A maker of sheet-steel brackets needs the upper, moving half of a progressive stamping die: the press tool that turns coil strip into finished parts, one per stroke. The bracket is a channel, 76 mm wide outside, with two shallow ribs and several holes. Its flat blank is 144 × 62 mm. Today the brackets are cut and bent in separate presses, and the holes wander against the bends.

The die runs two shifts at 40 to 60 strokes a minute, in oil mist, on a press that supplies no air or oil pressure to the tool. It hangs from the ram and closes on a lower half drawn alongside it. The halves must not close the wrong way round. Setters sling the die from a crane. The large cutters must come out for sharpening without disturbing the alignment of the rest.

The builder is a toolroom that makes about a dozen such dies a year, each to its own drawing. Its hardening furnace and wire-cutting machine take nothing longer than 450 mm.

| Item | Target or limit |
|---|---|
| Strip | mild steel, 1.2 mm, 350 MPa shear strength, up to 196 mm wide |
| Force at the ram | 500 kN at most (press rated 800 kN) |
| Size, with lifting points | 1,300 × 750 mm, 230 mm deep from the ram |
| Mass | 650 kg at most |
| Lifting | any two points carry the whole die |
| Strokes between regrinds | 40,000 or more |
| Ram | T-slots for M24 bolts, 622 mm apart |
| Lower half | 50 mm die posts |
| Cost to make | about €35,000 |

**Design reasoning**

## Loads from the strip

Each millimetre of cut edge takes 1.2 × 350 = 420 N. I allow 10% of the cutting force to pull the strip off the punches again. The springs have to supply that, as the press gives no air or oil pressure.

## Decisions

**1. The blank lies across the strip.** With 12 mm between blanks the pitch is 62 + 12 = 74 mm. From the rib station to the parting cut is 12.5 pitches, or 925 mm. With the blank's long side along the strip the pitch would be 156 mm and the same sequence 1,950 mm, far over the 1,300 mm limit. The price is scrap: the blank uses 62% of a 196 mm strip.

**2. Three sections on one shoe.** The working plates cover 998 mm. One plate, or two of 499 mm, would not fit the 450 mm machines. Three of 332 × 386 mm do: piercing, trimming, forming. Each has a riser, a backing plate, a punch plate and a sprung stripper. The shoe is 1,142 × 606 × 50 mm mild steel. At 70 mm it would add about 105 kg and take the die to 655 kg.

**3. Sprung strippers, not a fixed tunnel.** A fixed stripper on the lower half needs no springs, but leaves the strip free to lift round each punch. The sprung strippers clamp it first. They travel 10 mm at work, with 3 mm in reserve before the stop buttons.

**4. Springs sized by the trimming section.** Its cuts total 157 kN, so it needs 15.7 kN of stripping force. Twelve 96 N/mm springs, still compressed 13.8 mm when the slitting punches leave the strip, give 12 × 96 × 13.8 = 15.9 kN. Eight would give 10.6 kN. At the bottom each spring is compressed 17 mm, 16.7% of its 102 mm free length; I hold this duty to 17%; the 3 mm reserve, if it is ever used up, takes it to 19.6%. The 20 mm riser makes room for that length. Without it an 82 mm spring would work at 21%.

**5. Strippers guided on their own pins.** The stripper bolts have 1 mm of room all round, so they cannot guide. Four 20 mm pins per section run in bushes with 0.03 mm play and go on into the lower half. The punches have 0.05 mm a side in their stripper openings.

**6. Hard steel only where it works.** Three fully hardened strippers would serve, but cost more heat treatment and grinding. For the cost aim the strippers are C45, with O1 inserts at the wing holes and the parting cut. An O1 bridge across the trimming window guides and strips the slitting punches.

**7. Cutters that break through in turn.** The punches are D2 at 60 HRC for edge life. The slitting punches enter the die 2 mm, the side punches 1.5 mm, the others 1 mm. The side punches do not cut along their outer flank, so a heel there enters the die first and takes the thrust. Spring plungers in the large cutters push the slugs off their faces.

**8. Large cutters held from behind.** M6 screws reach them through the shoe and riser. With the screws out, a cutter leaves through the stripper while plates and dowels stay put. Round punches have trapped heads, which are cheaper, but their punch plate must come off.

**9. Ribs first.** The rib die forms ribs 1.5 mm high at the first station. I estimate 9 kN to seat the strip round them, still to be tested. The springs give 12 × 96 × 14.3 = 16.5 kN when the side punches touch.

**10. The bend in three stages.** D2 inserts stand 66, 52 and 38 mm from the centre line and tip the wings to about 9, 35 and 90 degrees. Heels back them in shared seats with 0.03 mm play.

**11. Sprung pilots at the last bend.** Two pilots lead the flange inserts by 1 mm, hold the web, and push the channel out afterwards. They travel 27 mm, so their soft springs are 127 mm long as fitted. These stand in pockets 38 mm deep in the shoe. Standing on its face, they would make the die 238 mm deep.

**12. Main guides that fit one way.** Four cast-iron housings with hardened liners run on the 50 mm posts with 0.04 mm play. One post stands 10 mm off the rectangle, so a die turned round will not close.

## Making a dozen a year, each different

- Shoe, risers, punch plates, strippers, heels: milled and bored from plate, then ground; punch seats and stripper windows are wire-cut. Pocket corners take a cutter radius. No dedicated tooling.
- Backing plates: drilled, hardened, ground. Dowels pass them freely, because they move in hardening.
- Large cutters: drilled and tapped soft, hardened, then wire-cut, so each keeps one section along its length apart from the side punch's heel.
- Round punches, pilots, pins, bushes, liners, stop buttons: turned, hardened, ground.
- Rib die, forming inserts, stripper inserts, slitting guide: milled, hardened, ground; the guide's slots and the parting insert are wire-cut.
- Housings and lifting lugs: sand cast with 2 degrees of draft, then machined where they seat.
- Bought: springs, shoulder screws, plungers, cap screws, washers, dowels.

## Putting it together

1. Lay the shoe face up and fit the lugs.
2. Press in the liners, align the housings on the posts, ream, dowel and screw.
3. Press pins, punches, pilots and stop buttons into the punch plates.
4. Stack riser, backing plate and punch plate; centre the punches in the die; ream the dowel holes together; dowel and screw.
5. Fit the large cutters, heels, forming inserts and plungers.
6. Stand the springs and sprung pilots in place.
7. Fit the stripper inserts and slitting guide. Bond the bushes with each stripper lowered over its pins, so that the pins set their position.
8. Draw the strippers down with matched shoulder bolts.

## Check against the brief

| Target | Verdict |
|---|---|
| Strip | Met for width: the side-punch heels stand 200 mm apart. Cutting loads use the stated thickness and strength |
| Force, 500 kN | Met: all cuts at once 296 kN, springs 53 kN, ribs about 9 kN, six bends about 65 kN (each a third of 62 × 1.2 mm × 440 MPa tensile strength), total 423 kN |
| Size | Met: 1,142 × 680 × 200 mm over lugs and pins, within 1,300 × 750 × 230 mm |
| Mass, 650 kg | Met: 550 kg |
| Any two lifting points | Open: shown only for a flat lift on upright slings at 650 kg, 3.2 kN a lug: neck bending 29 MPa; outer screw 5.0 kN against about 22 kN of clamping. A lift by one end twists each foot by 3.2 kN × 63 mm, about 200 N·m; friction holds about 2 × 22 kN × 0.15 × 19 mm = 125 N·m. The feet need dowels before release; lifts on edge are then to be tested |
| 40,000 strokes | To be tested; I expect 50,000 to 100,000 |
| Ram bolts | Met: 28 mm slots, 622 mm apart |
| 50 mm posts | Met: bore 50.04 mm once pressed in |
| Closes one way | Met: turned round, bores 952 mm apart face posts 942 mm apart |
| Large cutters removable | Met, with the die off the ram |
| €35,000 | Not costed; quotes and toolroom hours to be summed before release. Soft strippers with small hard inserts, a mild steel shoe and catalogue parts serve it |
| Two shifts, oil mist | Not shown: makers to confirm the springs' life at 17 mm and the bush bond in oil |
| Holes true to bends | Not shown: pilots locate the strip for both, but the buyer must name a tolerance to measure against |

Weak spots still open:

- The trimming springs exceed the stripping allowance by only 0.2 kN; if tryout needs more than the 10%, springs must be added.
- I estimate that the springs bow each stripper by 0.04 to 0.09 mm along the strip; if they then clamp unevenly, they must be thicker.
- At rest the fixed pilots still stand 0.6 mm at full diameter beyond the strippers, so the strip must drop off them by its weight, helped by the sprung pilots and lower strip guides, which must be drawn to hold it down.
- While a new strip is threaded, balancers on the lower half, not in this model, must keep the strippers level.
- The slitting guide clears the punch plate by 1 mm at the end of the reserve.

design.py (build123d, millimetres) builds the pieces and their assembly, and ends with product, the parts list, where each made piece names the folder of its shop programs. Its other words: bodies: what moves as one, the first standing still; joins: how the copies of a body hold; joints: a tree, each at 0 in the pose drawn; stops: copies that meet at the end of a range; springs: their two ends; order: each copy with the way it comes from, and how far; show: about six seconds of the product at work; part_of: the larger machine; yearly: how many are made in a year; spec: the ratings, loads, sizes and flows of such a product; tolerances: datums, sizes and fits that matter, by piece.

FILE: design.py
"""Upper half of a progressive die, face up. The strip runs toward -x: pierce, trim, form, part off."""
from collections import namedtuple
from dataclasses import dataclass
from itertools import combinations
from math import copysign, pi, radians, tan

from build123d import *


Rect = namedtuple("Rect", "x y length width radius", defaults=[0])
ON_FLOOR = (Align.CENTER, Align.CENTER, Align.MIN)


def span(x0, x1, y0, y1, radius=0):
    return Rect((x0 + x1) / 2, (y0 + y1) / 2, x1 - x0, y1 - y0, radius)


def grown(rect, by):
    return Rect(rect.x, rect.y, rect.length + 2 * by, rect.width + 2 * by, rect.radius + by)


def relieved(rect):
    """The outline of a ground block, about its own middle."""
    return Rect(0, 0, rect.length, rect.width, rect.radius + CORNER_RELIEF)


def both(*items):
    """Places or rectangles on both sides of the strip's centre line."""
    return [i._replace(y=side * i.y) if isinstance(i, Rect) else (i[0], side * i[1]) for i in items for side in (-1, 1)]


def around(places, offsets):
    return [(p[0] + dx, p[1] + dy) for p in places for dx, dy in offsets]


# Stack of plates
SHOE_L, SHOE_W, SHOE_T = 1142, 606, 50
PLATE_L, PLATE_W, SEAM, PLATE_CHAMFER = 332, 386, 1, 0.8
BREAK = 0.3  # open edges that are drawn square are broken by this much; cutting edges stay sharp
RISER_T, BACKING_T, HOLDER_T, GAP, STRIPPER_T = 20, 20, 22, 32, 28
BACKING_Z = SHOE_T + RISER_T
HOLDER_Z = BACKING_Z + BACKING_T
STRIPPER_Z = HOLDER_Z + HOLDER_T + GAP
FACE_Z = STRIPPER_Z + STRIPPER_T
TRAVEL, OVERTRAVEL = 10, 3  # of the strippers: at work, and in reserve for thick strip, a slug or a regrind
SHUT_Z = FACE_Z - TRAVEL
STRIP_T, STRIP_SHEAR, DIE_ENTRY = 1.2, 350, 1  # mild steel strip, MPa

# Stations of the strip; the pilots run on the lines between two parts
PITCH, FIRST_STATION = 74, 450
STATION = [FIRST_STATION - n * PITCH for n in range(14)]
BETWEEN = [x - PITCH / 2 for x in STATION]
RIB_OFFSETS = (-13, 13)
RELIEF_DEPTH, CENTRE_RELIEF_D = 6, 26
RELIEFS = [Rect(x + dx, 0, 14, 48, 6.5) for x in STATION[1:] for dx in RIB_OFFSETS]
WING_HOLE_X, WING_HOLE_Y = 19, 56

# Screws, ISO 4762: clearance hole, counterbore, head diameter, socket
CLEAR = {6: 6.6, 8: 9, 10: 11}
COUNTERBORE = {6: 11, 8: 14, 10: 17.5}
HEAD_D = {6: 10, 8: 13, 10: 16}
SOCKET = {6: 5, 8: 6, 10: 8}
SCREW_SINK, TAP_DEPTH, DOWEL_DEPTH = 11, 24, 22
DOWEL_D, DOWEL_L, KNOCKOUT_D = 10, 80, 6  # the dowels are driven out from the back
SHORT_DOWEL_D, SHORT_DOWEL_L = 8, 32
DOWEL_OVER, DOWEL_TIGHT, DOWEL_SLIP = 0.01, -0.01, 0.03  # off the nominal size: the m6 pin, the N7 holes that hold it, the holes that it passes
PIN_PRESS, SHANK_PRESS, PLAY = 0.03, 0.02, 0.03  # on the diameter

# Stripper bolts, ISO 7379, and die springs, ISO 10243, preloaded by 7 mm
BOLT_D, BOLT_L, BOLT_THREAD, BOLT_THREAD_L, BOLT_HEAD_D, BOLT_HEAD_H = 12, 120, 10, 16, 18, 9
BOLT_HOLE, BOLT_WELL_D, BOLT_SEAT_Z, BOLT_TAP_DEPTH = 14, 20, STRIPPER_Z - BOLT_L, 19
SPRING_D, SPRING_BORE, SPRING_FREE, SPRING_RATE = 25, 12.5, 102, 96  # extra heavy duty, N/mm
SPRING_HOLE, SPRING_SEAT = 26, 1
SPRING_L = STRIPPER_Z + SPRING_SEAT - SHOE_T
STOP_D, STOP_H, STOP_SHANK_L = 20, GAP - TRAVEL - OVERTRAVEL, 16

# Sub-guide pins and their bushes
PIN_D, PIN_L, PIN_HEAD_D, PIN_NOSE, PIN_CENTRE_D = 20, 110, 23, 2, 4
PIN_X, PIN_Y = 140, 168
GROOVE_W, GROOVE_DEPTH = 1, 0.5
GROOVES = [PIN_L - 8 * n for n in range(1, 7)]
BUSH_D, BUSH_L, EDGE = 25, 27, 0.5
BUSH_HEAD_D, BUSH_BOND = 28, 0.04  # retaining compound sets each bush in line with its pin

# Round punches and pilots: heads as ISO 8020
HEAD_H, HEAD_PLAY, HEAD_ROUND = 5, 1, 0.5
SHANK_D, SHANK_L, PUNCH_HEAD_D, NECK_L, NECK_ROUND = 10, 52, 13, 7, 10
SMALL_D, LARGE_D, POINT_PLAY = 6, 8, 0.1
PUNCH_L = SHUT_Z + STRIP_T + DIE_ENTRY - HOLDER_Z
PILOT_LEAD, PILOT_LAND = 3, STRIP_T / 2  # proud of the stripper: the tip, and the full diameter, which locates the strip before it is clamped
PILOT_D, PILOT_L, PILOT_TIP_D = SMALL_D - 0.02, FACE_Z + PILOT_LEAD - HOLDER_Z, 4
SHANK_HOLE, SHANK_HOLE_DEPTH = 11, 13

# Profile punches, each with the places of its screws and of its slug ejector
STAGGER = 0.5  # the slitting punches break through first, then the side punches, then the rest
SIDE_L, SLIT_L = PUNCH_L + STAGGER, PUNCH_L + 2 * STAGGER
BYPASS = 0.5  # where two cuts meet, one steps across the other, and leaves neither cusp nor sliver
SIDE_PUNCH, SIDE_SCREWS, SIDE_EJECTOR = Rect(BETWEEN[2], 89.5, PITCH + 3, 35, 1), [(-22, 0), (22, 0)], (0, -4)
LOBE = 6  # it cuts the bypass notch, at one end of the side punch
SIDE_LOBE = Rect((SIDE_PUNCH.length - LOBE) / 2, (LOBE - SIDE_PUNCH.width) / 2 - BYPASS, LOBE, LOBE, 1)
SIDE_LOBES = [SIDE_LOBE._replace(x=SIDE_PUNCH.x + side * SIDE_LOBE.x, y=side * (SIDE_PUNCH.y + SIDE_LOBE.y)) for side in (-1, 1)]
SIDE_HEEL_W, SIDE_HEEL_H, SIDE_HEEL_LEAD = 7, 4, 1  # enters the die beside the strip, and takes the thrust of the cut
SLIT_PUNCH, SLIT_SCREWS, SLIT_EJECTOR = Rect(BETWEEN[6], 44, 12, 69, 1), [(0, -20), (0, 20)], (0, 0)
PARTING_PUNCH, PARTING_SCREWS, PARTING_EJECTOR = Rect(BETWEEN[12], 0, SLIT_PUNCH.length + 2 * BYPASS, 22, 1), [(0, 0)], (0, 5)
RIB_DIE, RIB_SCREWS = Rect(STATION[0], 0, 52, 58, 1), [(0, -18), (0, 18)]
RIB_DEPTH, RIB_ROUND = 1.5, 1  # so shallow that the springs seat the strip round the ribs before a punch cuts
RIB_GAP = 0.2  # the rib die's face clears thick strip
RIB_DIE_L = SHUT_Z - RIB_GAP - HOLDER_Z
RIBS = [Rect(dx, 0, 10, 44, 4.5) for dx in RIB_OFFSETS]
PUNCH_TAP_DEPTH, SEAT_PLAY, WINDOW_PLAY = 18, 0.015, 0.05
OUTLINE_BAND, SEAT_BAND = 0.015, 0.025  # plus or minus, on the places of wire-cut flanks and of the seats that take them
LOBE_RELIEF = 0.3  # the punch plate clears the lobe, so that a side punch seats on its long flank alone
CORNER_RELIEF = 1  # a block with ground flanks has rounder corners than its seat

# Slug ejectors: spring plungers in the faces of the profile punches
EJECTOR_D, EJECTOR_L, EJECTOR_TAP_DEPTH = 5, 20, 23
EJECTOR_PIN_D, EJECTOR_PIN_L, EJECTOR_STROKE, EJECTOR_PROUD = 2, 10, 3, 1.5
EJECTORS = [(*p, HOLDER_Z + length + EJECTOR_PROUD) for places, length in (  # their tips
    (around([PARTING_PUNCH], [PARTING_EJECTOR]), PUNCH_L), (both(*around([SLIT_PUNCH], [SLIT_EJECTOR])), SLIT_L),
    (both(*around([SIDE_PUNCH], [SIDE_EJECTOR])), SIDE_L)) for p in places]

# The slitting guide bridges the open window of the trim stripper, flush with its face: it guides and strips the slitting punches.
# Its own x runs across the strip, and its feet are screwed and dowelled to the stripper's back
BRIDGE, BRIDGE_SPAN, FOOT_T, FOOT_GRIP = Rect(0, 0, 288, 32), 204, 18, 9
BRIDGE_H = FOOT_T + STRIPPER_T
BRIDGE_SLOTS = [grown(Rect(r.y, 0, r.width, r.length, r.radius), WINDOW_PLAY) for r in both(SLIT_PUNCH)]
FOOT_SCREWS, FOOT_DOWELS = [[(side * x, -5) for side in (-1, 1)] for x in (114, 134)]
BRIDGE_SCREWS, BRIDGE_DOWELS = [[(SLIT_PUNCH.x - y, x) for x, y in places] for places in (FOOT_SCREWS, FOOT_DOWELS)]
FOOT_HOLE_DEPTH = 18  # in the stripper

# Forming inserts, and the heels that back them. The part is a plain channel with one bend a side, along the flange inserts' faces:
# over lower blocks of one width the lip inserts tip its wings to 9 degrees, the step inserts to 35, the flange inserts wipe them square
FormBlock = namedtuple("FormBlock", "x inner width height radius screw_y")
FORM_L, FORM_SCREW_X, FORM_SINK, FORM_GRIP = 72, 21, 5, 35
FORM_Z = HOLDER_Z + HOLDER_T - FORM_SINK
LIP_BLOCK = FormBlock(STATION[10] + FORM_L, 66, 39, 60, 2, 13)
STEP_BLOCK = FormBlock(STATION[10], 52, 38, 67, 2, 13)
FLANGE_BLOCK = FormBlock(STATION[10] - FORM_L, 38, 52, 81, 10, 26)
FORM_BLOCKS = [LIP_BLOCK, STEP_BLOCK, FLANGE_BLOCK]
Heel = namedtuple("Heel", "x inner length screw_x screw_y")
HEEL_W, HEEL_H, HEEL_GRIP = 37, SHUT_Z - FORM_Z, 38
SHORT_HEEL = Heel(LIP_BLOCK.x, LIP_BLOCK.inner + LIP_BLOCK.width, FORM_L, 24, 20)
LONG_HEEL = Heel(STEP_BLOCK.x - FORM_L / 2, STEP_BLOCK.inner + STEP_BLOCK.width, 2 * FORM_L, 50, 27)
SEAT_RUNOUT = 7  # a seat fits its insert and heel across the strip, and runs on past their ends
FORM_SEATS = both(*[Rect(b.x, b.inner + (b.width + HEEL_W) / 2, FORM_L + 2 * SEAT_RUNOUT, b.width + HEEL_W + 2 * SEAT_PLAY, 6.5) for b in FORM_BLOCKS])
FORM_SCREWS = both(*[(b.x + side * FORM_SCREW_X, b.inner + b.screw_y) for b in FORM_BLOCKS for side in (-1, 1)])
HEEL_SCREWS = both(*[(h.x + side * h.screw_x, h.inner + h.screw_y) for h in (SHORT_HEEL, LONG_HEEL) for side in (-1, 1)])

# Sprung pilots lead the flange inserts: they locate the part, hold it down with their shoulders, and push it out of the form
SPRUNG_D, SPRUNG_LEAD = 8, 1
SPRUNG_Z = FORM_Z + FLANGE_BLOCK.height + SPRUNG_LEAD  # of the shoulder
SPRUNG_TRAVEL = SPRUNG_Z - SHUT_Z
SPRUNG_HEAD_D, SPRUNG_WELL_D, SPRUNG_WELL_DEPTH, SPIGOT_D, SPIGOT_L = 30, 32, 6, 12, 6
SPRUNG_STOP = GAP - HEAD_H + SPRUNG_WELL_DEPTH  # the head lands in its well
PILOT_SPRING_FREE, PILOT_SPRING_L, PILOT_SPRING_RATE = 139, 127, 15.3  # light duty, N/mm
PILOT_SPRING_Z = STRIPPER_Z - HEAD_H - PILOT_SPRING_L

# Hard inserts in the strippers; their pockets are as deep as the channels over the strip guides
INSERT_T, INSERT_SINK, INSERT_PLAY, CLEARING_DEPTH = 15, 7, 0.015, 12
INSERT_Z = FACE_Z - INSERT_T
WING_INSERT, WING_SCREW_Y = Rect(BETWEEN[1] + WING_HOLE_X, 68, 100, 52, 5), 85
WING_SCREWS = both(*[(WING_INSERT.x + side * PITCH / 2, WING_SCREW_Y) for side in (-1, 1)])
WING_GUIDES, WING_FIXINGS = [[(side * PITCH / 2, y - WING_INSERT.y) for side in (-1, 1)] for y in (WING_HOLE_Y, WING_SCREW_Y)]
PARTING_INSERT, PARTING_INSERT_SCREW = span(-489, -429, -22, 22, 5), (STATION[12], 0)
PARTING_RELIEFS = [r for r in RELIEFS if abs(r.x - STATION[12]) < PITCH / 2]

# Main guides, lugs and the shoe's edge
LINER_BORE, LINER_D, LINER_PRESS, POST_HOLE = 50.06, 60, 0.05, 53  # pressed in, the bore closes to 50.04, for a 50 mm die post
LINER_LEAD = 2  # chamfer at the mouth
LINER_GROOVES, LINER_GROOVE_W = [8, 18, 28], 3  # they hold the grease
GUIDES = [*both((-467, 257)), (485, -257), (475, 257)]  # one is off the rectangle, so that the halves close one way only
VENT_W, VENT_DEPTH = 8, 3  # in the shoe's back, from each post hole to the end
VENTS = [span(*sorted((x, copysign(SHOE_L / 2 + VENT_W, x))), y - VENT_W / 2, y + VENT_W / 2, 3.5) for x, y in GUIDES]
FLANGE_L, FLANGE_W, FLANGE_T, FLANGE_CORNER, PAD_H, PAD_X, PAD_R = 130, 80, 20, 3, 2, 38, 47
BOSS_D, BOSS_H, COLLAR_D, BOSS_CHAMFER, DRAFT = 73, 77, 78, 1, 2
FLANGE_SCREWS, FLANGE_DOWELS = both((-54, 27), (54, 27)), [(-54, 0), (54, 0)]
LUGS, LUG_SCREWS = both((-366, 263), (366, 263)), both((0, 19))
LUG_W, LUG_L, LUG_H, LUG_ROUND = 52, 78, 40, 4
LUG_NECK_D, LUG_NECK_L, LUG_DISC_D, LUG_DISC_T = 30, 24, 54, 14
WASHER_D, WASHER_BORE, WASHER_T = 24, 8.4, 2  # ISO 7093, M8
SHOE_CORNER, SHOE_CHAMFER = 22, 2
SLOT_X, SLOT_W, SLOT_DEPTH, SLOT_MOUTH = 311, 28, 66, 11  # for M24 T-bolts
LEDGE_TAPS, LEDGE_HOLES, LEDGE_HOLE_D = [(-222, -244), (216, -244)], [(84, -244), (138, -264)], 7


# Turned pieces, as (diameter, z) from the head
def bore_profile(d, length, lead=EDGE):
    return [(d + 2 * lead, length), (d, length - lead), (d, EDGE), (d + 2 * EDGE, 0)]


def shank_profile(point_d):
    seat = SHANK_D + SHANK_PRESS
    return [(PUNCH_HEAD_D, 0), (PUNCH_HEAD_D, HEAD_H), (seat, HEAD_H), (seat, HOLDER_T), (SHANK_D - PLAY, HOLDER_T + 1),
            (SHANK_D - PLAY, SHANK_L - NECK_L), (point_d, SHANK_L)]


def shank_blends(point_d):
    return [((SHANK_D + SHANK_PRESS, HEAD_H), HEAD_ROUND), ((point_d, SHANK_L), NECK_ROUND)]


def punch_profile(d):
    return [*shank_profile(d), (d, PUNCH_L)]


PILOT_PROFILE = [*shank_profile(PILOT_D), (PILOT_D, PILOT_L - PILOT_LEAD + PILOT_LAND), (PILOT_TIP_D, PILOT_L)]
SPRUNG_L = HEAD_H + SPRUNG_Z - STRIPPER_Z
SPRUNG_PROFILE = [(SPIGOT_D, -SPIGOT_L), (SPIGOT_D, 0), (SPRUNG_HEAD_D, 0), (SPRUNG_HEAD_D, HEAD_H), (SPRUNG_D - PLAY, HEAD_H),
                  (SPRUNG_D - PLAY, SPRUNG_L), (PILOT_D, SPRUNG_L), (PILOT_TIP_D, SPRUNG_L + PILOT_LEAD)]
PIN_PROFILE = [(PIN_HEAD_D, 0), (PIN_HEAD_D, HEAD_H), (PIN_D + PIN_PRESS, HEAD_H), (PIN_D + PIN_PRESS, HOLDER_T),
               (PIN_D - PLAY, HOLDER_T + 1), (PIN_D - PLAY, PIN_L)]
STOP_PROFILE = [(STOP_D, 0), (STOP_D, STOP_H), (SHANK_D + SHANK_PRESS, STOP_H), (SHANK_D + SHANK_PRESS, STOP_H + STOP_SHANK_L - 1),
                (SHANK_D - 1, STOP_H + STOP_SHANK_L)]
BUSH_PROFILE = [(BUSH_HEAD_D, 0), (BUSH_HEAD_D, HEAD_H), (BUSH_D - BUSH_BOND, HEAD_H), (BUSH_D - BUSH_BOND, BUSH_L - EDGE), (BUSH_D - 2 * EDGE, BUSH_L)]
LINER_PROFILE = [(LINER_D + LINER_PRESS, 0), (LINER_D + LINER_PRESS, BOSS_H - EDGE), (LINER_D - 2 * EDGE, BOSS_H)]


@dataclass
class Section:
    """A third of the die: riser, backing plate, punch plate and stripper share its holes."""
    x: float
    through_bolts: list  # their threads run through the stripper
    springs: list
    stops: list
    inner_screw_x: float
    pilots: list
    profiles: list  # (outline, screw offsets)
    windows: list  # through the stripper
    pockets: list  # in its face
    front_pins: tuple = (-PIN_X, PIN_X)  # one off its place lets the stripper go on one way only
    blind_bolts: tuple = ()  # tapped from its back
    sprung_pilots: tuple = ()
    small_punches: tuple = ()
    large_punches: tuple = ()
    clearings: tuple = ()  # (diameter, places), over lifters and pins of the lower half
    inserts: tuple = ()
    lobes: tuple = ()

    def __post_init__(self):
        middle = [(self.x, 0)]
        self.outline = Rect(self.x, 0, PLATE_L, PLATE_W)
        self.bolts = [*self.through_bolts, *self.blind_bolts]
        self.pins = around(middle, [(-PIN_X, PIN_Y), (PIN_X, PIN_Y), *[(x, -PIN_Y) for x in self.front_pins]])
        self.screws = around(middle, both((-92, 172), (70, 172))) + both((self.inner_screw_x, 20))
        self.dowels = around(middle, [(-45, -175), (35, 175)])
        self.eyes = around(middle, [(-30, 172), (30, -172)])  # M10, to lift the punch plate and to jack it off its dowels
        self.shanks = [*self.pilots, *self.small_punches, *self.large_punches]
        self.seats = [grown(r, SEAT_PLAY) for r, _ in self.profiles] + [grown(r, LOBE_RELIEF) for r in self.lobes]
        self.punch_screws = [p for rect, offsets in self.profiles for p in around([rect], offsets)]
        self.reliefs = [r for r in RELIEFS if abs(r.x - self.x) < (PLATE_L + r.length) / 2
                        and not any(w.y == 0 and abs(r.x - w.x) < w.length / 2 for w in self.windows)]


FORM = Section(
    x=-PLATE_L - SEAM, front_pins=(-133, PIN_X), through_bolts=both((-474, 127), (-334, 170)),
    blind_bolts=both((-220, 155)),  # they hold the inner end level against its springs
    springs=both((-450, 65), (-380, 150), (-280, 150), (-228, 20)),
    stops=[*both((-475, 88)), (-200, 0)], inner_screw_x=STATION[10],
    pilots=[(x, 0) for x in BETWEEN[8:10]], sprung_pilots=[(x, 0) for x in BETWEEN[10:12]], profiles=[(PARTING_PUNCH, PARTING_SCREWS)],
    windows=[*both(span(-399, -254, 13, 128), span(-255, -181, 36, 143)), grown(PARTING_PUNCH, 0.5)],
    pockets=[], inserts=[PARTING_INSERT])
TRIM = Section(
    x=0, front_pins=(-PIN_X, 106), through_bolts=both((-73, 142), (75, 142)),
    springs=both((-125, 45), (-115, 115), (-90, 72), (35, 55), (35, 95), (115, 75)),
    stops=[(STATION[8], 0), *both((125, 125))], inner_screw_x=BETWEEN[5],
    pilots=[(BETWEEN[4], 0), (BETWEEN[7], 0)], large_punches=both((STATION[5] - 12, 58)),
    profiles=[(r, SLIT_SCREWS) for r in both(SLIT_PUNCH)],
    windows=[span(-72, 5, -103, 103), span(-72, -35, -129, 129)], pockets=both(span(-180, -60, 93, 129, 6.5)),
    clearings=[(9, both((150, 90), (150, 120))),
               (6, [(-104, 169), (106, 169), (-7, 150), (-7, -130), (18, 128), (18, -83), *both((26, 104), (112, 106), (128, 106))]),
               (4, both((125, 50), (115, 32), (42, 60)))])
PIERCE = Section(
    x=PLATE_L + SEAM, front_pins=(-PIN_X, 146), through_bolts=both((260, 150), (412, 150)),
    springs=both((205, 80), (245, 45), (295, 128), (375, 128), (435, 60), (475, 70)),
    stops=[(STATION[3], 0), *both((470, 120))], inner_screw_x=STATION[1],
    pilots=[*[(x, 0) for x in BETWEEN[1:4]], *both((STATION[2] + WING_HOLE_X, WING_HOLE_Y))],
    small_punches=[(BETWEEN[0], 0), *both((STATION[1] + WING_HOLE_X, WING_HOLE_Y))], large_punches=[(STATION[2], 0)],
    profiles=[(RIB_DIE, RIB_SCREWS), *[(r, SIDE_SCREWS) for r in both(SIDE_PUNCH)]], lobes=SIDE_LOBES,
    windows=[grown(r, WINDOW_PLAY) for r in (RIB_DIE, *both(SIDE_PUNCH), *SIDE_LOBES)], pockets=both(span(153, 491, 98, 136, 6.5)),
    clearings=[(16, [(236, -55), (458, 46)]), (9, [(193, -50), (272, 58), (340, -150)]), (4, both((190, 31)))], inserts=both(WING_INSERT))
SECTIONS = {"Form": FORM, "Trim": TRIM, "Pierce": PIERCE}


def of_all(name):
    return [p for s in SECTIONS.values() for p in getattr(s, name)]


def holes(places, d, z=0, depth=None):
    """Holes from the face at z; through, without a depth."""
    if places:
        with Locations(*[(x, y, z) for x, y in places]):
            Hole(d / 2, depth)


def prisms(rects, z, height, mode=Mode.SUBTRACT):
    for r in rects:
        with BuildSketch(Plane(origin=(r.x, r.y, z))) as sketch:
            RectangleRounded(r.length, r.width, r.radius) if r.radius else Rectangle(r.length, r.width)
        extrude(sketch.sketch, amount=height, mode=mode)


def rim(part, end=-1):
    return part.faces().sort_by(Axis.Z)[end].outer_wire().edges()


def turned(profile, blends=()):
    """A solid of revolution about z, from (diameter, z) corners; blends are (corner, radius)."""
    with BuildPart() as part:
        with BuildSketch(Plane.XZ) as half:
            Polygon(*[(d / 2, z) for d, z in profile], align=None)
            for (d, z), radius in blends:
                fillet(half.vertices().sort_by_distance((d / 2, z, 0))[0], radius)
        revolve(axis=Axis.Z)
    return part.part


def make_shoe():
    with BuildPart() as shoe:
        Box(SHOE_L, SHOE_W, SHOE_T, align=ON_FLOOR)
        chamfer(shoe.edges().filter_by(Axis.Z), SHOE_CORNER)
        chamfer(rim(shoe) + rim(shoe, 0), SHOE_CHAMFER)
        with BuildSketch() as slots:
            with Locations(*both((-SLOT_X, SHOE_W / 2), (SLOT_X, SHOE_W / 2))):
                SlotOverall(2 * SLOT_DEPTH, SLOT_W, rotation=90)
                RegularPolygon(SLOT_W / 2 + SLOT_MOUTH, 4)
        extrude(amount=SHOE_T, mode=Mode.SUBTRACT)
        holes(GUIDES, POST_HOLE)
        prisms(VENTS, 0, VENT_DEPTH)
        holes(of_all("punch_screws"), COUNTERBORE[6])  # a profile punch is changed without disturbing the plates
        holes(FORM.sprung_pilots, SPRING_HOLE, SHOE_T, SHOE_T - PILOT_SPRING_Z)
        holes(of_all("bolts"), BOLT_HOLE)
        holes(of_all("bolts"), BOLT_WELL_D, 0, BOLT_SEAT_Z)
        holes(of_all("screws") + LEDGE_TAPS, 10, SHOE_T, TAP_DEPTH)
        holes(around(GUIDES, FLANGE_SCREWS) + around(LUGS, LUG_SCREWS), 8, SHOE_T, TAP_DEPTH)
        holes(of_all("dowels"), DOWEL_D + DOWEL_TIGHT, SHOE_T, DOWEL_DEPTH)
        holes(around(GUIDES, FLANGE_DOWELS), SHORT_DOWEL_D + DOWEL_TIGHT, SHOE_T, DOWEL_DEPTH)
        holes(of_all("dowels") + around(GUIDES, FLANGE_DOWELS), KNOCKOUT_D)
        holes(LEDGE_HOLES, LEDGE_HOLE_D, SHOE_T, DOWEL_DEPTH)
    return shoe.part


def make_plate(s, thickness):
    """What the three fixed plates of a section have in common."""
    with BuildPart() as plate:
        prisms([s.outline], 0, thickness, Mode.ADD)
        chamfer(rim(plate), PLATE_CHAMFER)
        holes([*s.springs, *s.sprung_pilots], SPRING_HOLE)
        holes(s.bolts, BOLT_HOLE)
        holes(s.screws, CLEAR[10])
    return plate.part


def make_riser(s):
    with BuildPart() as riser:
        add(make_plate(s, RISER_T))
        holes(s.dowels, DOWEL_D + DOWEL_SLIP)
        holes(s.punch_screws, COUNTERBORE[6])
    return riser.part


def make_backing_plate(s):
    with BuildPart() as backing:
        add(make_plate(s, BACKING_T))
        holes(s.dowels, CLEAR[DOWEL_D])  # the hard plate locates nothing, and moves in the quench: the dowels pass it freely
        holes(s.punch_screws, CLEAR[6])
    return backing.part


def make_punch_plate(s):
    with BuildPart() as holder:
        add(make_plate(s, HOLDER_T))
        holes(s.screws, COUNTERBORE[10], HOLDER_T, SCREW_SINK)
        holes(s.dowels, DOWEL_D + DOWEL_TIGHT)
        holes(s.pins, PIN_D)
        holes(s.pins, PIN_HEAD_D + HEAD_PLAY, 0, HEAD_H)
        holes(s.shanks + s.stops, SHANK_D)
        holes(s.shanks, PUNCH_HEAD_D + HEAD_PLAY, 0, HEAD_H)
        with Locations(*[(x, y, HEAD_H) for x, y in s.shanks]):  # clears the radius under the heads
            Cone(SHANK_D / 2 + HEAD_ROUND, SHANK_D / 2, HEAD_ROUND, align=ON_FLOOR, mode=Mode.SUBTRACT)
        holes(s.sprung_pilots, SPRUNG_WELL_D, HOLDER_T, SPRUNG_WELL_DEPTH)
        holes(s.eyes, 10)
        prisms(s.seats, 0, HOLDER_T)
        if s is FORM:
            prisms(FORM_SEATS, HOLDER_T, -FORM_SINK)
            holes(FORM_SCREWS, 10)
            holes(HEEL_SCREWS, 6)
    return holder.part


def make_stripper(s):
    with BuildPart() as stripper:
        prisms([s.outline], 0, STRIPPER_T, Mode.ADD)
        chamfer(rim(stripper) + rim(stripper, 0), PLATE_CHAMFER)
        prisms(s.reliefs, STRIPPER_T, -RELIEF_DEPTH)
        prisms(s.pockets + [grown(r, INSERT_PLAY) for r in s.inserts], STRIPPER_T, -INSERT_T)
        prisms(s.windows, 0, STRIPPER_T)
        holes(s.pins, BUSH_D)
        holes(s.pins, BUSH_HEAD_D + HEAD_PLAY, 0, HEAD_H)
        holes(s.through_bolts, BOLT_THREAD)
        holes(s.blind_bolts, BOLT_THREAD, 0, BOLT_TAP_DEPTH)
        holes(s.springs, SPRING_HOLE, 0, SPRING_SEAT)
        holes([*s.pilots, *s.small_punches], SMALL_D + POINT_PLAY)
        holes(s.large_punches, LARGE_D + POINT_PLAY)
        holes(s.sprung_pilots, SPRUNG_D)
        holes(s.shanks, SHANK_HOLE, 0, SHANK_HOLE_DEPTH)
        for d, places in s.clearings:
            holes(places, d, STRIPPER_T, CLEARING_DEPTH)
        if s is FORM:
            holes([PARTING_INSERT_SCREW], CLEAR[6])
        if s is TRIM:
            holes(BRIDGE_SCREWS, 8, 0, FOOT_HOLE_DEPTH)
            holes(BRIDGE_DOWELS, SHORT_DOWEL_D + DOWEL_TIGHT, 0, FOOT_HOLE_DEPTH)
        if s is PIERCE:
            holes(WING_SCREWS, 6)
            holes(s.large_punches, CENTRE_RELIEF_D, STRIPPER_T, RELIEF_DEPTH)
    return stripper.part


def make_wing_insert():
    with BuildPart() as insert:
        prisms([relieved(WING_INSERT)], 0, INSERT_T, Mode.ADD)
        chamfer(rim(insert), EDGE)
        holes(WING_GUIDES, SMALL_D + POINT_PLAY)
        holes(WING_FIXINGS, CLEAR[6])
        holes(WING_FIXINGS, COUNTERBORE[6], INSERT_T, INSERT_SINK)
    return insert.part


def make_parting_insert():
    with BuildPart() as insert:
        prisms([PARTING_INSERT], 0, INSERT_T, Mode.ADD)
        chamfer(rim(insert), EDGE)
        prisms(PARTING_RELIEFS, INSERT_T, -RELIEF_DEPTH)
        prisms([grown(PARTING_PUNCH, WINDOW_PLAY)], 0, INSERT_T)
        holes([PARTING_INSERT_SCREW], 6)
    return insert.part


def make_form_insert(b):
    """The wiping face lies on y = 0."""
    with BuildPart() as insert:
        Box(FORM_L, b.width, b.height, align=(Align.CENTER, Align.MIN, Align.MIN))
        fillet(rim(insert).sort_by(Axis.Y)[0], b.radius)
        with Locations((0, b.screw_y, b.height)), GridLocations(2 * FORM_SCREW_X, 0, 2, 1):
            CounterBoreHole(CLEAR[10] / 2, COUNTERBORE[10] / 2, b.height - FORM_GRIP)
    return insert.part


def make_heel(h):
    with BuildPart() as heel:
        Box(h.length, HEEL_W, HEEL_H, align=(Align.CENTER, Align.MIN, Align.MIN))
        with Locations((0, h.screw_y, HEEL_H)), GridLocations(2 * h.screw_x, 0, 2, 1):
            CounterBoreHole(CLEAR[6] / 2, COUNTERBORE[6] / 2, HEEL_H - HEEL_GRIP)
    return heel.part


def make_profile_punch(rect, screws, length, ejector=None):
    with BuildPart() as punch:
        prisms([rect._replace(x=0, y=0)], 0, length, Mode.ADD)
        holes(screws, 6, 0, PUNCH_TAP_DEPTH)
        if ejector:
            holes([ejector], EJECTOR_D, length, EJECTOR_TAP_DEPTH)
    return punch.part


def make_side_punch():
    """The cutting edge looks to -y."""
    top, back = SIDE_L + SIDE_HEEL_H, SIDE_PUNCH.width / 2
    with BuildPart() as punch:
        add(make_profile_punch(SIDE_PUNCH, SIDE_SCREWS, top))
        prisms([SIDE_LOBE], 0, top, Mode.ADD)
        prisms([span(-PITCH, PITCH, -PITCH, back - SIDE_HEEL_W)], SIDE_L, SIDE_HEEL_H)
        split(bisect_by=Plane((0, back, top - SIDE_HEEL_LEAD), z_dir=(0, -1, -1)))
        holes([SIDE_EJECTOR], EJECTOR_D, SIDE_L, EJECTOR_TAP_DEPTH)
    return punch.part


def make_rib_die():
    with BuildPart() as die:
        add(make_profile_punch(relieved(RIB_DIE), RIB_SCREWS, RIB_DIE_L))
        prisms(RIBS, RIB_DIE_L, -RIB_DEPTH)
        fillet(die.faces().sort_by(Axis.Z)[-1].inner_wires().edges(), RIB_ROUND)
    return die.part


def make_slitting_guide():
    with BuildPart() as guide:
        prisms([BRIDGE], 0, FOOT_T, Mode.ADD)
        prisms([BRIDGE._replace(length=BRIDGE_SPAN)], 0, BRIDGE_H, Mode.ADD)
        prisms(BRIDGE_SLOTS, 0, BRIDGE_H)
        holes(FOOT_SCREWS, CLEAR[8])
        holes(FOOT_SCREWS, COUNTERBORE[8], 0, FOOT_T - FOOT_GRIP)
        holes(FOOT_DOWELS, SHORT_DOWEL_D + DOWEL_TIGHT)
    return guide.part


def solid(profile, blends=()):
    return turned([(0, profile[0][1]), *profile, (0, profile[-1][1])], blends)


def make_round_punch(d):
    return solid(punch_profile(d), shank_blends(d))


def make_pilot():
    return solid(PILOT_PROFILE, shank_blends(PILOT_D))


def make_sprung_pilot():
    """Its spring bears on z = 0."""
    return solid(SPRUNG_PROFILE)


def make_ejector():
    """The pin's tip is the origin."""
    with BuildPart() as body:
        add(solid([(EJECTOR_D, -EJECTOR_STROKE - EJECTOR_L), (EJECTOR_D, -EJECTOR_STROKE)]))
        holes([(0, 0)], EJECTOR_PIN_D + POINT_PLAY, -EJECTOR_STROKE, EJECTOR_PIN_L)
    return body.part


def make_ejector_pin():
    return solid([(EJECTOR_PIN_D, -EJECTOR_PIN_L), (EJECTOR_PIN_D, 0)])


def make_stop_button():
    return solid(STOP_PROFILE)


def make_guide_pin():
    with BuildPart() as pin:
        add(solid(PIN_PROFILE))
        fillet(rim(pin), PIN_NOSE)
        with BuildSketch(Plane.XZ):
            with Locations(*[(PIN_D / 2, z) for z in GROOVES]):
                Rectangle(2 * GROOVE_DEPTH, GROOVE_W)  # oil grooves
            Polygon((0, PIN_L), (PIN_CENTRE_D / 2, PIN_L), (0, PIN_L - PIN_CENTRE_D / 2), align=None)
        revolve(axis=Axis.Z, mode=Mode.SUBTRACT)
    return pin.part


def make_pin_bush():
    return turned(BUSH_PROFILE + bore_profile(PIN_D, BUSH_L))


def make_liner():
    with BuildPart() as liner:
        add(turned(LINER_PROFILE + bore_profile(LINER_BORE, BOSS_H, LINER_LEAD)))
        with Locations(*[(0, 0, z) for z in LINER_GROOVES]):
            Cylinder(LINER_BORE / 2 + GROOVE_DEPTH, LINER_GROOVE_W, mode=Mode.SUBTRACT)
    return liner.part


def make_flange(below=0, above=0):
    """The housing's foot as cast, with stock under the sole and on the screw pads."""
    with BuildPart() as flange:
        with BuildSketch(Plane.XY.offset(-below)) as sole:
            Rectangle(*[size + 2 * below * tan(radians(DRAFT)) for size in (FLANGE_L, FLANGE_W)])
            chamfer(sole.vertices(), FLANGE_CORNER)
        extrude(amount=below + FLANGE_T + PAD_H + above, taper=DRAFT)
        with BuildSketch(Plane.XY.offset(FLANGE_T)):
            Rectangle(2 * PAD_X, FLANGE_L)
            Circle(PAD_R)
        extrude(amount=PAD_H + above, mode=Mode.SUBTRACT)
    return flange.part


def make_housing():
    with BuildPart() as housing:
        add(make_flange())
        Cylinder(COLLAR_D / 2, FLANGE_T + PAD_H, align=ON_FLOOR)
        Cylinder(BOSS_D / 2, BOSS_H, align=ON_FLOOR)
        chamfer(rim(housing), BOSS_CHAMFER)
        Hole(LINER_D / 2)
        holes(FLANGE_SCREWS, CLEAR[8])
        holes(FLANGE_DOWELS, SHORT_DOWEL_D + DOWEL_TIGHT)
    return housing.part


def make_lug_casting(stock=0):
    """The parting lies on z = 0 and the disc points to +y."""
    neck, disc = LUG_L / 2 + LUG_NECK_L, LUG_L / 2 + LUG_NECK_L + LUG_DISC_T
    with BuildPart() as lug:
        with BuildSketch():
            RectangleRounded(LUG_W, LUG_L, LUG_ROUND)
        extrude(amount=LUG_H / 2 + stock, taper=DRAFT)
        mirror(about=Plane.XY)
        with BuildSketch() as half:
            Polygon((0, LUG_L / 2 - 2), (LUG_NECK_D / 2 + 4, LUG_L / 2 - 2), (LUG_NECK_D / 2, LUG_L / 2 + 2), (LUG_NECK_D / 2, neck - 2),
                    (LUG_DISC_D / 2, neck), (LUG_DISC_D / 2, disc), (0, disc), align=None)
            fillet(half.vertices().filter_by(lambda v: v.X > 0 and v.Y > LUG_L / 2), LUG_ROUND)
        revolve(axis=Axis.Y)
        for side in (-1, 1):  # the disc's face is drafted both ways from the parting
            split(bisect_by=Plane((0, disc, 0), z_dir=(0, -1, side * tan(radians(DRAFT)))))
    return lug.part


def make_lug():
    with BuildPart() as lug:
        add(make_lug_casting())
        holes(LUG_SCREWS, CLEAR[8])
    return lug.part


def make_screw(d, length):
    with BuildPart() as screw:
        add(turned([(0, -length), (d, -length), (d, 0), (HEAD_D[d], 0), (HEAD_D[d], 0.9 * d), (HEAD_D[d] - 0.2 * d, d), (0, d)]))
        with BuildSketch(Plane.XY.offset(d)):
            RegularPolygon(SOCKET[d] / 2, 6, major_radius=False)
        extrude(amount=-0.55 * d, mode=Mode.SUBTRACT)
    return screw.part


def make_stripper_bolt():
    with BuildPart() as bolt:
        add(turned([(0, -BOLT_HEAD_H), (BOLT_HEAD_D, -BOLT_HEAD_H), (BOLT_HEAD_D, 0), (BOLT_D, 0), (BOLT_D, BOLT_L),
                    (BOLT_THREAD, BOLT_L), (BOLT_THREAD, BOLT_L + BOLT_THREAD_L), (0, BOLT_L + BOLT_THREAD_L)]))
        with BuildSketch(Plane.XY.offset(-BOLT_HEAD_H)):
            RegularPolygon(3, 6, major_radius=False)
        extrude(amount=5, mode=Mode.SUBTRACT)
    return bolt.part


def make_dowel(d, length):
    return solid([(d - 2, 0), (d + DOWEL_OVER, 1), (d + DOWEL_OVER, length - 1), (d - 2, length)])


def make_ring(outer, bore, height):
    return turned([(bore, 0), (outer, 0), (outer, height), (bore, height)])


def at(places, z, piece, over=False):
    return [Location((p[0], p[1], z), (180 * over, 0, 0)) * piece for p in places]


def facing(places, z, piece):
    """Copies whose +y points away from the strip's centre line."""
    return [Location((p[0], p[1], z), (0, 0, 180 * (p[1] < 0))) * piece for p in places]

if __name__ == "__main__":
    assembly = Compound(children=[
        make_shoe(),  # Shoe-1
        Pos(Z=SHOE_T) * make_riser(FORM),  # Form riser-1
        Pos(Z=SHOE_T) * make_riser(TRIM),  # Trim riser-1
        Pos(Z=SHOE_T) * make_riser(PIERCE),  # Pierce riser-1
        Pos(Z=BACKING_Z) * make_backing_plate(FORM),  # Form backing plate-1
        Pos(Z=BACKING_Z) * make_backing_plate(TRIM),  # Trim backing plate-1
        Pos(Z=BACKING_Z) * make_backing_plate(PIERCE),  # Pierce backing plate-1
        Pos(Z=HOLDER_Z) * make_punch_plate(FORM),  # Form punch plate-1
        Pos(Z=HOLDER_Z) * make_punch_plate(TRIM),  # Trim punch plate-1
        Pos(Z=HOLDER_Z) * make_punch_plate(PIERCE),  # Pierce punch plate-1
        Pos(Z=STRIPPER_Z) * make_stripper(FORM),  # Form stripper-1
        Pos(Z=STRIPPER_Z) * make_stripper(TRIM),  # Trim stripper-1
        Pos(Z=STRIPPER_Z) * make_stripper(PIERCE),  # Pierce stripper-1
        Pos(Z=INSERT_Z) * make_parting_insert(),  # Parting insert-1
        *facing(both(WING_INSERT), INSERT_Z, make_wing_insert()),  # Wing insert
        *at(of_all("pins"), HOLDER_Z, make_guide_pin()),  # Guide pin
        *at(of_all("pins"), STRIPPER_Z, make_pin_bush()),  # Pin bush
        *at(of_all("pilots"), HOLDER_Z, make_pilot()),  # Pilot
        *at(FORM.sprung_pilots, STRIPPER_Z - HEAD_H, make_sprung_pilot()),  # Sprung pilot
        *at(of_all("small_punches"), HOLDER_Z, make_round_punch(SMALL_D)),  # Small punch
        *at(of_all("large_punches"), HOLDER_Z, make_round_punch(LARGE_D)),  # Large punch
        *facing(both(SIDE_PUNCH), HOLDER_Z, make_side_punch()),  # Side punch
        *at(both(SLIT_PUNCH), HOLDER_Z, make_profile_punch(SLIT_PUNCH, SLIT_SCREWS, SLIT_L, SLIT_EJECTOR)),  # Slitting punch
        *at([PARTING_PUNCH], HOLDER_Z, make_profile_punch(PARTING_PUNCH, PARTING_SCREWS, PUNCH_L, PARTING_EJECTOR)),  # Parting punch
        *at([RIB_DIE], HOLDER_Z, make_rib_die()),  # Rib die
        Location((SLIT_PUNCH.x, 0, STRIPPER_Z - FOOT_T), (0, 0, 90)) * make_slitting_guide(),  # Slitting guide-1
        *facing(both(LIP_BLOCK[:2]), FORM_Z, make_form_insert(LIP_BLOCK)),  # Lip insert
        *facing(both(STEP_BLOCK[:2]), FORM_Z, make_form_insert(STEP_BLOCK)),  # Step insert
        *facing(both(FLANGE_BLOCK[:2]), FORM_Z, make_form_insert(FLANGE_BLOCK)),  # Flange insert
        *facing(both(SHORT_HEEL[:2]), FORM_Z, make_heel(SHORT_HEEL)),  # Short heel
        *facing(both(LONG_HEEL[:2]), FORM_Z, make_heel(LONG_HEEL)),  # Long heel
        *at(of_all("stops"), HOLDER_Z + HOLDER_T + STOP_H, make_stop_button(), over=True),  # Stop button
        *at(GUIDES, SHOE_T, make_housing()),  # Bush housing
        *at(GUIDES, SHOE_T, make_liner()),  # Liner
        *facing(LUGS, SHOE_T + LUG_H / 2, make_lug()),  # Lifting lug
        *at(of_all("springs"), SHOE_T, make_ring(SPRING_D, SPRING_BORE, SPRING_L)),  # Die spring
        *at(FORM.sprung_pilots, PILOT_SPRING_Z, make_ring(SPRING_D, SPRING_BORE, PILOT_SPRING_L)),  # Pilot spring
        *[Pos(tip) * make_ejector() for tip in EJECTORS],  # Slug ejector
        *[Pos(tip) * make_ejector_pin() for tip in EJECTORS],  # Slug ejector pin
        *at(of_all("bolts"), BOLT_SEAT_Z, make_stripper_bolt()),  # Stripper bolt
        *at(of_all("screws"), HOLDER_Z + HOLDER_T - SCREW_SINK, make_screw(10, 70)),  # Plate screw
        *at(of_all("dowels"), HOLDER_Z + HOLDER_T - DOWEL_L - 1, make_dowel(DOWEL_D, DOWEL_L)),  # Plate dowel
        *at(of_all("punch_screws"), BACKING_Z, make_screw(6, 35), over=True),  # Punch screw
        *at(FORM_SCREWS, FORM_Z + FORM_GRIP, make_screw(10, 50)),  # Insert screw
        *at(HEEL_SCREWS, FORM_Z + HEEL_GRIP, make_screw(6, 50)),  # Heel screw
        *at(WING_SCREWS, FACE_Z - INSERT_SINK, make_screw(6, 20)),  # Wing screw
        *at([PARTING_INSERT_SCREW], STRIPPER_Z, make_screw(6, 20), over=True),  # Parting insert screw
        *at(BRIDGE_SCREWS, STRIPPER_Z - FOOT_GRIP, make_screw(8, 25), over=True),  # Slitting guide screw
        *at(BRIDGE_DOWELS, STRIPPER_Z - SHORT_DOWEL_L / 2, make_dowel(SHORT_DOWEL_D, SHORT_DOWEL_L)),  # Slitting guide dowel
        *at(around(GUIDES, FLANGE_SCREWS), SHOE_T + FLANGE_T + PAD_H, make_screw(8, 40)),  # Housing screw
        *at(around(GUIDES, FLANGE_DOWELS), SHOE_T - SHORT_DOWEL_L / 2, make_dowel(SHORT_DOWEL_D, SHORT_DOWEL_L)),  # Housing dowel
        *at(around(LUGS, LUG_SCREWS), SHOE_T + LUG_H, make_ring(WASHER_D, WASHER_BORE, WASHER_T)),  # Lug washer
        *at(around(LUGS, LUG_SCREWS), SHOE_T + LUG_H + WASHER_T, make_screw(8, 60)),  # Lug screw
    ])


def made(name, material, finish="steel"):
    return {name: {"folder": name.lower().replace(" ", "_"), "material": material, "finish": finish}}


def bought(name, what, **more):
    return {name: {"bought": what, "finish": "blackened steel", **more}}


def cap_screw(name, size):
    return bought(name, f"ISO4762 {size} 12.9 with locking patch")


def dowel(name, d, length):
    return bought(name, f"dowel pin ISO 8734 {d} m6 x {length}, hardened and ground", finish="steel", material="bearing steel 100Cr6")


def die_spring(name, duty, free, rate, grams):
    return bought(name, f"compression die spring ISO 10243 {duty} duty, OD {SPRING_D}, free length {free}, rate {rate} N/mm", material="spring steel", grams=grams)


def slide(name, at, travel, **more):
    return {"name": name, "type": "slide", "on": "frame", "moves": name, "at": at, "axis": [0, 0, 1], "range": [-travel, 0], **more}


def named(piece, count):
    return [f"{piece}-{n + 1}" for n in range(count)]


def copies(piece, s, kind):
    """The copies of a piece that stand in one section."""
    return [f"{piece}-{n + 1}" for n, p in enumerate(of_all(kind)) if p in getattr(s, kind)]


def put(names, way=1, travel=130):
    return [{"put": names, "from": [0, 0, way], "travel": travel}] if names else []


def headed(s):
    return (copies("Guide pin", s, "pins") + copies("Pilot", s, "pilots")
            + copies("Small punch", s, "small_punches") + copies("Large punch", s, "large_punches"))


PROFILE_PUNCHES = {"Form": ["Parting punch-1"], "Trim": named("Slitting punch", 2), "Pierce": ["Rib die-1", *named("Side punch", 2)]}
STRIPPER_INSERTS = {"Form": ["Parting insert-1"], "Trim": ["Slitting guide-1"], "Pierce": named("Wing insert", 2)}
INSERT_SCREWS = {"Form": ["Parting insert screw-1"], "Trim": named("Slitting guide dowel", 2) + named("Slitting guide screw", 2), "Pierce": named("Wing screw", 4)}
STRIPPERS, SPRUNG, PINS = [f"{name.lower()} stripper" for name in SECTIONS], ["sprung pilot 1", "sprung pilot 2"], [f"ejector pin {n + 1}" for n in range(len(EJECTORS))]
pieces, bodies, joins, joints, stops, springs, punch_sets, strippers = {}, {"frame": ["Shoe-1"]}, [], [], [], [], [], []
for body, (name, s) in zip(STRIPPERS, SECTIONS.items()):
    holder, stripper = f"{name} punch plate-1", f"{name} stripper-1"
    bushes, bolts, buttons = copies("Pin bush", s, "pins"), copies("Stripper bolt", s, "bolts"), copies("Stop button", s, "stops")
    dowels, coils = copies("Plate dowel", s, "dowels"), copies("Die spring", s, "springs")
    pieces |= (made(f"{name} riser", "mild steel S235") | made(f"{name} backing plate", "tool steel O1", "blackened steel")
               | made(f"{name} punch plate", "steel C45", "blackened steel") | made(f"{name} stripper", "steel C45"))
    bodies[body] = [stripper, *bushes, *bolts, *STRIPPER_INSERTS[name], *INSERT_SCREWS[name]]
    joins += [[c, holder, "press"] for c in headed(s) + buttons + dowels]
    joins += [[c, "Shoe-1", "press"] for c in dowels] + [[c, stripper, "glue"] for c in bushes]
    first = {"after": dict.fromkeys(SPRUNG, -SPRUNG_TRAVEL - OVERTRAVEL)} if s.sprung_pilots else {}
    joints += [slide(body, [s.x, 0, STRIPPER_Z], TRAVEL + OVERTRAVEL, **first)]
    # all bolt heads seat at rest, and all three buttons bear at the end of the reserve
    stops += [{"joint": body, "at": 0, "between": [bolts[0], "Shoe-1"]}, {"joint": body, "at": -TRAVEL - OVERTRAVEL, "between": [stripper, buttons[0]]}]
    springs += [{"copy": c, "from": ["frame", [x, y, SHOE_T]], "to": [body, [x, y, SHOE_T + SPRING_L]]} for c, (x, y) in zip(coils, s.springs)]
    punch_sets += [*put([f"{name} riser-1"]), *put([f"{name} backing plate-1"]),
                   {"group": f"{name} punch set", "steps": [{"put": [holder]}, *put(headed(s), -1), *put(buttons)]},
                   *put([f"@{name} punch set"]), *put(dowels), *put(copies("Plate screw", s, "screws")),
                   *put(PROFILE_PUNCHES[name]), *put(copies("Punch screw", s, "punch_screws"), -1)]
    strippers += [*put(coils, 1, 160), *put(bushes),  # the bushes wait on their pins, on spacers, and the compound cures with the stripper on them
                  {"group": f"{name} stripper set", "steps": [
                      {"put": [stripper]}, *put(STRIPPER_INSERTS[name], -1 if s is TRIM else 1), *put(INSERT_SCREWS[name], 1 if s is PIERCE else -1)]},
                  *put([f"@{name} stripper set"]), *put(bolts, -1, 170)]  # the bolts go in from under the trestles, and draw the preload
joins += [[c, seat, "press"] for c in named("Slitting guide dowel", 2) for seat in ("Slitting guide-1", "Trim stripper-1")]
for body, pilot, coil, (x, y) in zip(SPRUNG, named("Sprung pilot", 2), named("Pilot spring", 2), FORM.sprung_pilots):
    bodies[body] = [pilot]
    joints += [slide(body, [x, y, STRIPPER_Z], SPRUNG_STOP)]
    stops += [{"joint": body, "at": 0, "between": [pilot, "Form stripper-1"]}, {"joint": body, "at": -SPRUNG_STOP, "between": [pilot, "Form punch plate-1"]}]
    springs += [{"copy": coil, "from": ["frame", [x, y, PILOT_SPRING_Z]], "to": [body, [x, y, PILOT_SPRING_Z + PILOT_SPRING_L]]}]
ejectors = list(zip(named("Slug ejector", len(EJECTORS)), named("Slug ejector pin", len(EJECTORS))))
for body, (barrel, pin), tip in zip(PINS, ejectors, EJECTORS):
    bodies[body] = [pin]
    joints += [slide(body, list(tip), EJECTOR_STROKE, holds_by=[barrel, pin])]  # the unit's own spring keeps it out
guides = []
for n, (housing, liner) in enumerate(zip(named("Bush housing", 4), named("Liner", 4))):
    joins += [[liner, housing, "press"]] + [[f"Housing dowel-{2 * n + k}", c, "press"] for k in (1, 2) for c in (housing, "Shoe-1")]
    guides += [{"group": f"guide {n + 1}", "steps": [{"put": [housing]}, *put([liner], -1)]}, *put([f"@guide {n + 1}"])]


def flanks(rects, z, band):
    sides = [(-1, 0), (1, 0), (0, -1), (0, 1)]
    return {"features": [{"at": [r.x + sx * r.length / 2, r.y + sy * r.width / 2, z], "place": band} for r in rects for sx, sy in sides]}


tolerances = {
    # Dowel holes are reamed together at assembly, once the housings stand on their posts and the punches in the die.
    # The hard slitting guide is the jig for the holes in its stripper; the risers' holes are eased afterwards.
    # This last pass of the reamer stands in each piece's own program
    "together": [["Bush housing", "Shoe"], ["Slitting guide", "Trim stripper"],
                 *[list(pair) for name in SECTIONS for pair in combinations([f"{name} punch plate", f"{name} riser", "Shoe"], 2)]],
    **{f"{name} punch": flanks([r._replace(x=0, y=0)], HOLDER_T / 2, OUTLINE_BAND)
       for name, r in (("Side", SIDE_PUNCH), ("Slitting", SLIT_PUNCH), ("Parting", PARTING_PUNCH))},
    "Parting insert": flanks([PARTING_INSERT], INSERT_T / 2, OUTLINE_BAND),
    **{f"{name} punch plate": flanks(s.seats[:len(s.profiles)], HOLDER_T / 2, SEAT_BAND) for name, s in SECTIONS.items()},
    **{f"{name} stripper": flanks([grown(r, INSERT_PLAY) for r in s.inserts], STRIPPER_T - INSERT_T + 2, SEAT_BAND)
       for name, s in SECTIONS.items() if s.inserts}}

PRESS_N = 800000  # rating of the press
SPRING_N = SPRING_RATE * (SPRING_FREE - SPRING_L + TRAVEL)  # of one spring, with the die shut
CUT_LENGTH = {"Small punch": pi * SMALL_D, "Large punch": pi * LARGE_D, "Side punch": PITCH + SIDE_PUNCH.width - SIDE_HEEL_W,
              "Slitting punch": 2 * SLIT_PUNCH.length + 2 * SLIT_PUNCH.width, "Parting punch": 2 * PARTING_PUNCH.width}  # at most
PLUNGER = f"spring plunger M{EJECTOR_D} x {EJECTOR_L}, pin {EJECTOR_PIN_D}, stroke {EJECTOR_STROKE}, 5 to 20 N, with locking patch"
STROKE = [  # the strip meets the sprung pilots, then the strippers, then the punches; and lets them go again
    dict.fromkeys(SPRUNG, FACE_Z - SPRUNG_Z),
    dict.fromkeys(SPRUNG, -SPRUNG_TRAVEL) | dict.fromkeys(STRIPPERS, -TRAVEL) | dict.fromkeys(PINS, -EJECTOR_PROUD),
    dict.fromkeys(SPRUNG, FACE_Z - SPRUNG_Z) | dict.fromkeys(STRIPPERS + PINS, 0),
    dict.fromkeys(SPRUNG, 0)]

product = {
    "name": "Progressive stamping die, upper half",
    "yearly": 12,  # dies of this kind, each to its own drawing
    "part_of": "progressive press tool on a power press",
    "pieces": {
        **made("Shoe", "mild steel S235"), **pieces,
        **made("Parting insert", "tool steel O1"), **made("Wing insert", "tool steel O1"),
        **made("Guide pin", "tool steel O1"), **made("Pin bush", "tool steel O1"), **made("Pilot", "tool steel O1"), **made("Sprung pilot", "tool steel O1"),
        **made("Small punch", "tool steel D2"), **made("Large punch", "tool steel D2"), **made("Side punch", "tool steel D2"),
        **made("Slitting punch", "tool steel D2", "blackened steel"), **made("Parting punch", "tool steel D2"), **made("Rib die", "tool steel D2"),
        **made("Lip insert", "tool steel D2", "polished steel"), **made("Step insert", "tool steel D2", "polished steel"), **made("Flange insert", "tool steel D2", "polished steel"),
        **made("Short heel", "steel C45"), **made("Long heel", "steel C45"), **made("Stop button", "tool steel O1"),
        **made("Slitting guide", "tool steel O1", "blackened steel"),
        **made("Bush housing", "cast iron", "cast iron"), **made("Liner", "bearing steel 100Cr6"), **made("Lifting lug", "cast steel", "#6e6e62 paint"),
        **die_spring("Die spring", "extra heavy", SPRING_FREE, SPRING_RATE, 180), **die_spring("Pilot spring", "light", PILOT_SPRING_FREE, PILOT_SPRING_RATE, 120),
        **bought("Slug ejector", PLUNGER, material="steel C45",
                 threads=[{"male": True, "d": EJECTOR_D, "pitch": 0.8, "from": [0, 0, -EJECTOR_STROKE], "to": [0, 0, -EJECTOR_STROKE - EJECTOR_L]}]),
        **bought("Slug ejector pin", PLUNGER, finish="steel", material="steel C45"),
        **bought("Stripper bolt", f"shoulder screw ISO 7379 {BOLT_D} x {BOLT_L} M10 12.9 with locking patch, shoulders matched within 0.02", material="alloy steel 42CrMo4",
                 threads=[{"male": True, "d": BOLT_THREAD, "pitch": 1.5, "from": [0, 0, BOLT_L], "to": [0, 0, BOLT_L + BOLT_THREAD_L]}]),
        **cap_screw("Plate screw", "M10x70"), **cap_screw("Insert screw", "M10x50"), **cap_screw("Punch screw", "M6x35"),
        **cap_screw("Heel screw", "M6x50"), **cap_screw("Wing screw", "M6x20"), **cap_screw("Parting insert screw", "M6x20"),
        **cap_screw("Housing screw", "M8x40"), **cap_screw("Lug screw", "M8x60"), **cap_screw("Slitting guide screw", "M8x25"),
        **dowel("Plate dowel", DOWEL_D, DOWEL_L), **dowel("Housing dowel", SHORT_DOWEL_D, SHORT_DOWEL_L), **dowel("Slitting guide dowel", SHORT_DOWEL_D, SHORT_DOWEL_L),
        **bought("Lug washer", "large washer ISO 7093 M8 300 HV", finish="zinc steel", material="steel C45")},
    "tolerances": tolerances,
    "bodies": bodies, "joins": joins, "joints": joints, "stops": stops, "springs": springs,
    "order": [
        {"put": ["Shoe-1"]}, *put(named("Lifting lug", 4)), *put(named("Lug washer", 8)), *put(named("Lug screw", 8)),
        *guides, *put(named("Housing dowel", 8)), *put(named("Housing screw", 16)), *punch_sets,
        *[step for piece in ("Long heel", "Short heel", "Flange insert", "Step insert", "Lip insert") for step in put(named(piece, 2))],
        *put(named("Heel screw", 8)), *put(named("Insert screw", 12)), *[step for unit in ejectors for step in put(list(unit))],
        *put(named("Pilot spring", 2), 1, 200), *put(named("Sprung pilot", 2)), *strippers],
    "spec": {
        "size": [SHOE_L, 2 * (LUGS[1][1] + LUG_L / 2 + LUG_NECK_L + LUG_DISC_T), HOLDER_Z + PIN_L], "grams": 550000,
        "mates": [["Liner-1", "die post 50"], ["Guide pin-1", "die bush 20"], ["Shoe-1", "clamp slot 28"]],
        # the press ram drives the shoe, and the strip on the lower die pushes each stripper back
        "work": [{"drive": j, "by": "motor", "out": j, "travel": TRAVEL + OVERTRAVEL, "newtons": len(s.springs) * SPRING_N, "rated": PRESS_N}
                 for j, s in zip(STRIPPERS, SECTIONS.values())],
        "loads": [*[{"on": f"{punch}-1", "newtons": round(cut * STRIP_T * STRIP_SHEAR), "way": [0, 0, -1]} for punch, cut in CUT_LENGTH.items()],
                  {"on": "Lifting lug-1", "newtons": 3000, "way": [0, 0, 1], "at": [LUGS[0][0], LUGS[0][1] - (LUG_L + LUG_NECK_L) / 2, SHOE_T + LUG_H / 2]}]},  # half the die
    "show": [{"move": move, "seconds": 0.75} for move in STROKE * 2],
}
